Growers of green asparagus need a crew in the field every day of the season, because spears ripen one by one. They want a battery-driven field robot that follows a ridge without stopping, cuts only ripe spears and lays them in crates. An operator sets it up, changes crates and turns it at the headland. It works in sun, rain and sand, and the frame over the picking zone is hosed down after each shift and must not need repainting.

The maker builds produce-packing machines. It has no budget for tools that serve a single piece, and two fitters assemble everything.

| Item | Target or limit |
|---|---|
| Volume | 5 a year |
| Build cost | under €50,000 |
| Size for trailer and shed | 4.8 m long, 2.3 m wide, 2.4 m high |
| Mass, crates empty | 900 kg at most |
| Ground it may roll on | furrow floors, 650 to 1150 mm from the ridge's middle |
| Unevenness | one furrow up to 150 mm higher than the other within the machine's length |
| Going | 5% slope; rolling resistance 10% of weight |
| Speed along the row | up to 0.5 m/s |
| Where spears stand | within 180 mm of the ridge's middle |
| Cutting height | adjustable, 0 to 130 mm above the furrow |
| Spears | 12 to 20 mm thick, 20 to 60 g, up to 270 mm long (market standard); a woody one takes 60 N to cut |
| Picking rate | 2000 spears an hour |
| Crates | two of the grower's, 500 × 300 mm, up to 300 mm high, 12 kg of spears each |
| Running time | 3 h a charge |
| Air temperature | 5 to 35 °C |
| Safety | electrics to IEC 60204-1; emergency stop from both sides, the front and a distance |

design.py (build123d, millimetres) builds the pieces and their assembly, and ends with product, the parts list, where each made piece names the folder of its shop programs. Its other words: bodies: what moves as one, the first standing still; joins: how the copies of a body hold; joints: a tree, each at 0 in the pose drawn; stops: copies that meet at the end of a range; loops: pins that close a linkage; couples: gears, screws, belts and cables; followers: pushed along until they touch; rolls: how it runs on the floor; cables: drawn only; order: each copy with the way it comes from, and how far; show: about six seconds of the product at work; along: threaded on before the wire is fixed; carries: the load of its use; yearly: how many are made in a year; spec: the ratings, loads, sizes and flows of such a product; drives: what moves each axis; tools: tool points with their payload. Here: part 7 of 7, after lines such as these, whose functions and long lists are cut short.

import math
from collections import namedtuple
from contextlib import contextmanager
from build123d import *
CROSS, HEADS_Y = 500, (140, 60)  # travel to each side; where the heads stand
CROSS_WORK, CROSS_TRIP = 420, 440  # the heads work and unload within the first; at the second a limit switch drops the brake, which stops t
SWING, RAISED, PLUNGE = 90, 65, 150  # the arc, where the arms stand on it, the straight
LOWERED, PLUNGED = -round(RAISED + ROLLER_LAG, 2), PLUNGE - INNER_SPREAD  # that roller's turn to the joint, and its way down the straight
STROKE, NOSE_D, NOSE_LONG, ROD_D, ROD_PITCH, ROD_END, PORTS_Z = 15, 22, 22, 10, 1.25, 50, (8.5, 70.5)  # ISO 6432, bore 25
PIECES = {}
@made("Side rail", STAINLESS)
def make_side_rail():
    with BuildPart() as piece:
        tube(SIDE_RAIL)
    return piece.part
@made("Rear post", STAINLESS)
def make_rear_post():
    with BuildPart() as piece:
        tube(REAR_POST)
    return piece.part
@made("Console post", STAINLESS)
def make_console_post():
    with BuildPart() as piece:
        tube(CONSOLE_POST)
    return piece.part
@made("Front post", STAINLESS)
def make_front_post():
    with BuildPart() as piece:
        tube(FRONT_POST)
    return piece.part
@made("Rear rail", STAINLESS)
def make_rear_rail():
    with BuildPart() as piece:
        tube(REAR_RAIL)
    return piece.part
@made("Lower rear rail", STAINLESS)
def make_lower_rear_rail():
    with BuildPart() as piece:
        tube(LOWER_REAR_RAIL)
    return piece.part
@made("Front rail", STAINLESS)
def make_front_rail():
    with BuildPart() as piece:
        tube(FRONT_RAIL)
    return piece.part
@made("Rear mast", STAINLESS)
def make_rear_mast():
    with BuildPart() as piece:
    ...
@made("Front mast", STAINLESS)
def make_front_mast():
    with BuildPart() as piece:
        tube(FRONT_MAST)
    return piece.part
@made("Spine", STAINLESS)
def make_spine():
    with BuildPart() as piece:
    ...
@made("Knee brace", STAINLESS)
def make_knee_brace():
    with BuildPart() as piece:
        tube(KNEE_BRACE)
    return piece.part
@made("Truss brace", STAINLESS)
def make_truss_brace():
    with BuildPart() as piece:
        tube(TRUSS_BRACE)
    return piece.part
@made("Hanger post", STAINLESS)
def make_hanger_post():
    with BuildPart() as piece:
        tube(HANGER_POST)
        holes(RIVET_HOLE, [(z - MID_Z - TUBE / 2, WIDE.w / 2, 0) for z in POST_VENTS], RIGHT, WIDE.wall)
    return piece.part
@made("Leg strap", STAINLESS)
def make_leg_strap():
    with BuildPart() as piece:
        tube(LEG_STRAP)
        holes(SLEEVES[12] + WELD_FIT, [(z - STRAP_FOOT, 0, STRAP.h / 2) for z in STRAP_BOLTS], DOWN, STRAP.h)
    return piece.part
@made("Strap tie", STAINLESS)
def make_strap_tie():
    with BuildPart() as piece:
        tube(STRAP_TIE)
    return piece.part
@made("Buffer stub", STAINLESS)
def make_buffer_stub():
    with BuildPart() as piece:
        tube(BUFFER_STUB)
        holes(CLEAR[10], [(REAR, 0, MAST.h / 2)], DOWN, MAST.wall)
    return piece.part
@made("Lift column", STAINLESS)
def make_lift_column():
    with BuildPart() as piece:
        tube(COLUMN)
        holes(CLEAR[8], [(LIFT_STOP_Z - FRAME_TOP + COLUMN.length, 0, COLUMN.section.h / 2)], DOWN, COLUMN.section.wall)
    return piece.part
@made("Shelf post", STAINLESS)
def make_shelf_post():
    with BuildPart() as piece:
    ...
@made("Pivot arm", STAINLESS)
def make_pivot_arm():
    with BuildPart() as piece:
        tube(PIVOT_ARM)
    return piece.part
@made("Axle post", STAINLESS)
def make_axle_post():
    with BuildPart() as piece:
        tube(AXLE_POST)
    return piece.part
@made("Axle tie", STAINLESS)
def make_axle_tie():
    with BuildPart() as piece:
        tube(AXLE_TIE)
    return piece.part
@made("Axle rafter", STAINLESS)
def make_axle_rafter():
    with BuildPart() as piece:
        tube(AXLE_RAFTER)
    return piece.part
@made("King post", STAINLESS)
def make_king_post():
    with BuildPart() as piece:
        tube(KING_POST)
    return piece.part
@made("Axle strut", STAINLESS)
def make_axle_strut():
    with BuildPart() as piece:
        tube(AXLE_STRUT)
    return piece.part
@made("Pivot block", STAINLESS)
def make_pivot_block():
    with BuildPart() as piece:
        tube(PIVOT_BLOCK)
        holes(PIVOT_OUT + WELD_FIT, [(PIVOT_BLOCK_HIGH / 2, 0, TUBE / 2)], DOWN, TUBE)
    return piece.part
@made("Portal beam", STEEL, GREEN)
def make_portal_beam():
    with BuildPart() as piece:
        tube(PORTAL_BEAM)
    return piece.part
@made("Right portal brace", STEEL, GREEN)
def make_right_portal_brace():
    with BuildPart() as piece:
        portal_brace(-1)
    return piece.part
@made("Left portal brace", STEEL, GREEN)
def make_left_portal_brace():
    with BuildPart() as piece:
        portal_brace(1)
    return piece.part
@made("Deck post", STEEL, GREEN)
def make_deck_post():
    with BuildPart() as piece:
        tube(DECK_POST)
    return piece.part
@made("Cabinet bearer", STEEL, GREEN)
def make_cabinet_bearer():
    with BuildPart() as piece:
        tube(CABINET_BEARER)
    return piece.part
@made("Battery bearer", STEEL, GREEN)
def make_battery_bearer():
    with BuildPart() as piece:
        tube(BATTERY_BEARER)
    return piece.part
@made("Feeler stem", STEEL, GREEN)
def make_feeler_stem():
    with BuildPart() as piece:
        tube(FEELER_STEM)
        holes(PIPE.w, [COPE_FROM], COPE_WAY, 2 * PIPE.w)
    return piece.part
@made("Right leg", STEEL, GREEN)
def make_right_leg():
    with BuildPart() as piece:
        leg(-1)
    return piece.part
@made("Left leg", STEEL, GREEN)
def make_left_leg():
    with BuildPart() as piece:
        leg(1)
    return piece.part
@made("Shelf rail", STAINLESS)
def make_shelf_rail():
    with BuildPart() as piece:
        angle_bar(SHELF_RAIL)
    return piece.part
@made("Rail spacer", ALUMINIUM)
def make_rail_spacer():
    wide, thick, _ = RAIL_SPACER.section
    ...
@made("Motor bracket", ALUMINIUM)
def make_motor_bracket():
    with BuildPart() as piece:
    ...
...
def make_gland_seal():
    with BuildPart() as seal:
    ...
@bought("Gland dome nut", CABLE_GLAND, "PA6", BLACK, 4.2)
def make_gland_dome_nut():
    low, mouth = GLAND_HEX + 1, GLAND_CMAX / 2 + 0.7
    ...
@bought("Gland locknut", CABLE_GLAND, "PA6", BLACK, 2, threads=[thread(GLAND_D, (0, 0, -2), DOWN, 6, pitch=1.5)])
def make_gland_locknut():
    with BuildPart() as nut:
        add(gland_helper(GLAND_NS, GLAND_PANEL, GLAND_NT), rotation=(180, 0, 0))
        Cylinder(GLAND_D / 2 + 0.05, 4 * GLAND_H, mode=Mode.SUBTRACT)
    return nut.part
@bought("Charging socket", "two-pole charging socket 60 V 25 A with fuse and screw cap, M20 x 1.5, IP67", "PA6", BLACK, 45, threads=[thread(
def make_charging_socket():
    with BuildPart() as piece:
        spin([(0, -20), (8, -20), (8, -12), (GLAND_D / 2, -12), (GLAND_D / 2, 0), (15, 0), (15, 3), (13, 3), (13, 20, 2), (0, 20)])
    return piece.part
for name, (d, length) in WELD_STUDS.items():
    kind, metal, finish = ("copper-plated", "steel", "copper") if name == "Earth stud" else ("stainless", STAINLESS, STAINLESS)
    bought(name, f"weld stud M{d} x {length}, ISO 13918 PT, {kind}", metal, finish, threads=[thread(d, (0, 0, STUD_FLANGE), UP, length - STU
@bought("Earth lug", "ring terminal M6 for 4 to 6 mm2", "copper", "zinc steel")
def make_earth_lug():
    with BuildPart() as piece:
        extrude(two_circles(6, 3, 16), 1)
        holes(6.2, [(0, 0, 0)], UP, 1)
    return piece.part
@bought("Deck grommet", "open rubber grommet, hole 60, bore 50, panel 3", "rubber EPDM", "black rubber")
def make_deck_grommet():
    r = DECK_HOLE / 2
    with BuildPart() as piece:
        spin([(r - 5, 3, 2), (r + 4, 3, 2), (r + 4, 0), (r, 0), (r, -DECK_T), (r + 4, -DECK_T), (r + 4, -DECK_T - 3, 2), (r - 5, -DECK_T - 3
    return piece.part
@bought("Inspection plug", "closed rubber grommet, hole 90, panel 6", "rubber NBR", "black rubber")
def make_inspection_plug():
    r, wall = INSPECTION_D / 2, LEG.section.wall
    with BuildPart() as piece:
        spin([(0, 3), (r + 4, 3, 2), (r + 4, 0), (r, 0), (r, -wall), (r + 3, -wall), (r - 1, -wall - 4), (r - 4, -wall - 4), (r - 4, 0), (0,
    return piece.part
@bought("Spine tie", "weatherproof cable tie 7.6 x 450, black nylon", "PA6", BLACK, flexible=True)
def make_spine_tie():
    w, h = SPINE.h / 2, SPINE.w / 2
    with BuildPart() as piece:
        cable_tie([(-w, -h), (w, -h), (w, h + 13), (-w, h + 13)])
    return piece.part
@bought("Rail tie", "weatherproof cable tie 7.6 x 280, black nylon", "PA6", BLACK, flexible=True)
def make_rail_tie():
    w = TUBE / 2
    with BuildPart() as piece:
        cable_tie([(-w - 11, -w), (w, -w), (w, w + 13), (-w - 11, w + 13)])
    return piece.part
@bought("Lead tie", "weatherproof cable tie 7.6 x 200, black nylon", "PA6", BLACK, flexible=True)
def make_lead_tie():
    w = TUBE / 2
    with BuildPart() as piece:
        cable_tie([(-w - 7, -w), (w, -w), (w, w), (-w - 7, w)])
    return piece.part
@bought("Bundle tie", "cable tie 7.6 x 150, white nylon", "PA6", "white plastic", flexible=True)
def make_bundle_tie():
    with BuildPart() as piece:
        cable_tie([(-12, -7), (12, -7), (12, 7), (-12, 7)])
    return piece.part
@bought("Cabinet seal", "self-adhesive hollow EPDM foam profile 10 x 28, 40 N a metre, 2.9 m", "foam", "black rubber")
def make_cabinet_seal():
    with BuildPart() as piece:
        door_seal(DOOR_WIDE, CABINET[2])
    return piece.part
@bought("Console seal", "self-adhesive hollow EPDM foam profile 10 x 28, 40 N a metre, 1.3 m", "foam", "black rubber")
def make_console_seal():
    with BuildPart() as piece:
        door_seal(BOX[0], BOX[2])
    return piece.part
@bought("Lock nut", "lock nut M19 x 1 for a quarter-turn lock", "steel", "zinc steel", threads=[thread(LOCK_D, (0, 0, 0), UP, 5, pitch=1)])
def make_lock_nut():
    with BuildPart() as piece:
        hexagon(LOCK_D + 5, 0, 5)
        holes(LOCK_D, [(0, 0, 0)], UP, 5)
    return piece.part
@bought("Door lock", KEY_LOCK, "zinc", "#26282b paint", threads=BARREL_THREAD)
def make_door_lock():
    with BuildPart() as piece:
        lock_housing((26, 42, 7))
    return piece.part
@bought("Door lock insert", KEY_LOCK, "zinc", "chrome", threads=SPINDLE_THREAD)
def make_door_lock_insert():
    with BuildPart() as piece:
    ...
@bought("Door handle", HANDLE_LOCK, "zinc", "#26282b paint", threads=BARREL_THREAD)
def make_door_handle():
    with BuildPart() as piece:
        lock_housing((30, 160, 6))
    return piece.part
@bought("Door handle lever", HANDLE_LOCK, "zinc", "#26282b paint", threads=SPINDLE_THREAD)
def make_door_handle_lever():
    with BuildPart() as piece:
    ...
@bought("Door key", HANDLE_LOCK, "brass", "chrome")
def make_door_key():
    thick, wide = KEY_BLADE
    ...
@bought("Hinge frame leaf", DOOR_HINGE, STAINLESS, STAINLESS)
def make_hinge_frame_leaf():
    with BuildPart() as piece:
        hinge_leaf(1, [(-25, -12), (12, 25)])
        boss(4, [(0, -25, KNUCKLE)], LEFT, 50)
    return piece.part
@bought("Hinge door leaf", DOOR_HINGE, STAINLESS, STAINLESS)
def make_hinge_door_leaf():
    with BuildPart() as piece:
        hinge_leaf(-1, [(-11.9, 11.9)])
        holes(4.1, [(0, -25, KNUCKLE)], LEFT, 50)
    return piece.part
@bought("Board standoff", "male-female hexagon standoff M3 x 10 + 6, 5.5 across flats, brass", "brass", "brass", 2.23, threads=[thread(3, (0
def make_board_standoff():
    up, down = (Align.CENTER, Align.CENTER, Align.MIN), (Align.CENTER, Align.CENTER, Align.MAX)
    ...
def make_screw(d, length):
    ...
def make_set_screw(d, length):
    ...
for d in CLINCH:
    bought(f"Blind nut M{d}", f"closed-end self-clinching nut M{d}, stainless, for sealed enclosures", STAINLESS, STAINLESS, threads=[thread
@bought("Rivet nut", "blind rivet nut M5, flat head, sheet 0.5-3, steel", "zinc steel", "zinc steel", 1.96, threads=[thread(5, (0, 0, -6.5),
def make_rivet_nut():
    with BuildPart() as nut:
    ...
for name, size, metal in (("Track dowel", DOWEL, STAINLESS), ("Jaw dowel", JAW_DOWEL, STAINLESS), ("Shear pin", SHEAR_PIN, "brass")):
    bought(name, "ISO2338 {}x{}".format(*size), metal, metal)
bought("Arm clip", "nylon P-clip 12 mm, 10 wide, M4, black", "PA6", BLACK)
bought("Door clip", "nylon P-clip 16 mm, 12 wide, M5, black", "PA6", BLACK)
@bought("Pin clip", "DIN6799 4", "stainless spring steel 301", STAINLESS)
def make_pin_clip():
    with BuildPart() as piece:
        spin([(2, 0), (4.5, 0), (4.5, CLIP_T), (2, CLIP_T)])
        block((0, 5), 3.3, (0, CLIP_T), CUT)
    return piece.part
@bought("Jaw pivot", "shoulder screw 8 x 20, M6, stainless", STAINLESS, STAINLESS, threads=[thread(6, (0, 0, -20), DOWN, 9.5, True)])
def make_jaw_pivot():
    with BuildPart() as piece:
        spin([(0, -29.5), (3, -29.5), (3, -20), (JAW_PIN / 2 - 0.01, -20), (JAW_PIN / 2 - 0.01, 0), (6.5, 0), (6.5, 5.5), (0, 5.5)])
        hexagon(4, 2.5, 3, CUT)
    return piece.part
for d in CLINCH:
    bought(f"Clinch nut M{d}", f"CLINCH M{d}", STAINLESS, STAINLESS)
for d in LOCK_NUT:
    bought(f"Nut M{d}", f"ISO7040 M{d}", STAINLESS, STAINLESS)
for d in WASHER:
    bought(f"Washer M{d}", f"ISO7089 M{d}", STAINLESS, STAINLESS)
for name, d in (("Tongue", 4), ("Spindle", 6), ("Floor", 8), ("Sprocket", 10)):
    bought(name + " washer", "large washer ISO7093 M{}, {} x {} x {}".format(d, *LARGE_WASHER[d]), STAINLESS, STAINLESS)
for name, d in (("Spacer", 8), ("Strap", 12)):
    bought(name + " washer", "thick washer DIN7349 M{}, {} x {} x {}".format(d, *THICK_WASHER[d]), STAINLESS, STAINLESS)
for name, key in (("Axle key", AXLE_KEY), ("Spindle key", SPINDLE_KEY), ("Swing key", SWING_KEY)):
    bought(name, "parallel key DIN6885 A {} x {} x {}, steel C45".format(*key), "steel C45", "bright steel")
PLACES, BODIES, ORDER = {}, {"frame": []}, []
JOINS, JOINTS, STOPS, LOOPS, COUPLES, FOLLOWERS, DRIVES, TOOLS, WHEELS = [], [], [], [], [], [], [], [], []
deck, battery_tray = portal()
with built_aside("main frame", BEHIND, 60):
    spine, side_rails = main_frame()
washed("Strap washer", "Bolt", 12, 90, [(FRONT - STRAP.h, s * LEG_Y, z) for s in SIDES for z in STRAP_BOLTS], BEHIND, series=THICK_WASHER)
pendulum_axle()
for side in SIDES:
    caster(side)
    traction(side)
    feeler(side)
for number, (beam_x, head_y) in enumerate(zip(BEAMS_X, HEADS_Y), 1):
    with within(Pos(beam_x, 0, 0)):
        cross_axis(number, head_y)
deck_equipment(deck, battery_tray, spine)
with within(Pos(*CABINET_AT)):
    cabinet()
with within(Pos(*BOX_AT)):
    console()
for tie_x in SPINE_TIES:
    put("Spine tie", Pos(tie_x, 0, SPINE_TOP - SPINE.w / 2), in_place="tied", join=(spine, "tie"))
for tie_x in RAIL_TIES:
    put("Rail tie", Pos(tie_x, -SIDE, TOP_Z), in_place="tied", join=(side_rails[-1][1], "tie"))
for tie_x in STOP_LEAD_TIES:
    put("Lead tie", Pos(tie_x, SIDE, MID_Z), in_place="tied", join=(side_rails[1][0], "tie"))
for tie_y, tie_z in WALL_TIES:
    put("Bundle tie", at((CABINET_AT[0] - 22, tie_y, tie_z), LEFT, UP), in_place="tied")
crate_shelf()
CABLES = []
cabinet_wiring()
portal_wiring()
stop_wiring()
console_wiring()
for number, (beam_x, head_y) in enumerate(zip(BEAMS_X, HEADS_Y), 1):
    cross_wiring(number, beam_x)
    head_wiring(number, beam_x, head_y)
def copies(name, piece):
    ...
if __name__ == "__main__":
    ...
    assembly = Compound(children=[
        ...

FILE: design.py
        *copies("Screw M5x20", make_screw(5, 20)),  # Screw M5x20
        *copies("Screw M5x25", make_screw(5, 25)),  # Screw M5x25
        *copies("Screw M5x70", make_screw(5, 70)),  # Screw M5x70
        *copies("Screw M5x90", make_screw(5, 90)),  # Screw M5x90
        *copies("Screw M6x8", make_screw(6, 8)),  # Screw M6x8
        *copies("Screw M6x10", make_screw(6, 10)),  # Screw M6x10
        *copies("Screw M6x12", make_screw(6, 12)),  # Screw M6x12
        *copies("Screw M6x14", make_screw(6, 14)),  # Screw M6x14
        *copies("Screw M6x16", make_screw(6, 16)),  # Screw M6x16
        *copies("Screw M6x20", make_screw(6, 20)),  # Screw M6x20
        *copies("Screw M6x25", make_screw(6, 25)),  # Screw M6x25
        *copies("Screw M6x30", make_screw(6, 30)),  # Screw M6x30
        *copies("Screw M8x12", make_screw(8, 12)),  # Screw M8x12
        *copies("Screw M8x16", make_screw(8, 16)),  # Screw M8x16
        *copies("Screw M8x20", make_screw(8, 20)),  # Screw M8x20
        *copies("Screw M8x25", make_screw(8, 25)),  # Screw M8x25
        *copies("Screw M8x35", make_screw(8, 35)),  # Screw M8x35
        *copies("Screw M8x55", make_screw(8, 55)),  # Screw M8x55
        *copies("Screw M8x60", make_screw(8, 60)),  # Screw M8x60
        *copies("Screw M8x65", make_screw(8, 65)),  # Screw M8x65
        *copies("Screw M8x80", make_screw(8, 80)),  # Screw M8x80
        *copies("Set screw M4x4", make_set_screw(4, 4)),  # Set screw M4x4
        *copies("Set screw M5x5", make_set_screw(5, 5)),  # Set screw M5x5
        *copies("Set screw M6x8", make_set_screw(6, 8)),  # Set screw M6x8
        *copies("Set screw M6x10", make_set_screw(6, 10)),  # Set screw M6x10
        *copies("Set screw M8x6", make_set_screw(8, 6)),  # Set screw M8x6
        *copies("Set screw M8x12", make_set_screw(8, 12)),  # Set screw M8x12
    ])


def pick(n, y):
    """One head lines up, swings down, drops on a spear, cuts it and lays it in its crate."""
    cross, swing, grip, home = f"cross {n}", f"swing {n}", f"grip {n}", HEADS_Y[n - 1]
    return [{cross: y - home}, {swing + ".turn": LOWERED}, {swing + ".slide": PLUNGED}, {grip: STROKE}, {swing + ".slide": 0}, {swing + ".turn": SWING - RAISED}, {cross: -CROSS_WORK - home}, {grip: 0}]


SHOW = [{"move": {"lift 1": -20, "lift 2": -20}, "seconds": 0.8}]
SHOW += [{"move": {**first, **second, "roll": 120 * (k + 1)}, "seconds": 0.6, "steady": True} for k, (first, second) in enumerate(zip([{}, {}] + pick(1, -40), pick(2, 160) + [{"cross 2": 0}, {"swing 2.turn": 0}]))]

product = {
    "name": "Green asparagus harvesting field robot",
    "yearly": 5,
    "pieces": PIECES,
    "bodies": BODIES,
    "joins": JOINS,
    "joints": JOINTS,
    "stops": STOPS,
    "loops": LOOPS,
    "couples": COUPLES,
    "followers": FOLLOWERS,
    "drives": DRIVES,
    "tools": TOOLS,
    "rolls": {"along": [1, 0, 0], "wheels": WHEELS},
    "cables": CABLES,
    "order": ORDER,
    "show": SHOW,
    "carries": [{"on": [crate], "newtons": 120} for crate in ("Crate-1", "Crate-2")],
    "spec": {
        "grams": 700000,
        "volts": 48,
        "watts": 700,  # mean, my estimate; the batteries give 2.3 kWh in 3 h
        "run_hours": 3,
        "work": [{"drive": "grip 1", "by": "fluid", "out": "left jaw 1", "travel": 13, "newtons": 7860, "rated": 295}],  # 60 N cut a woody spear
    },
}
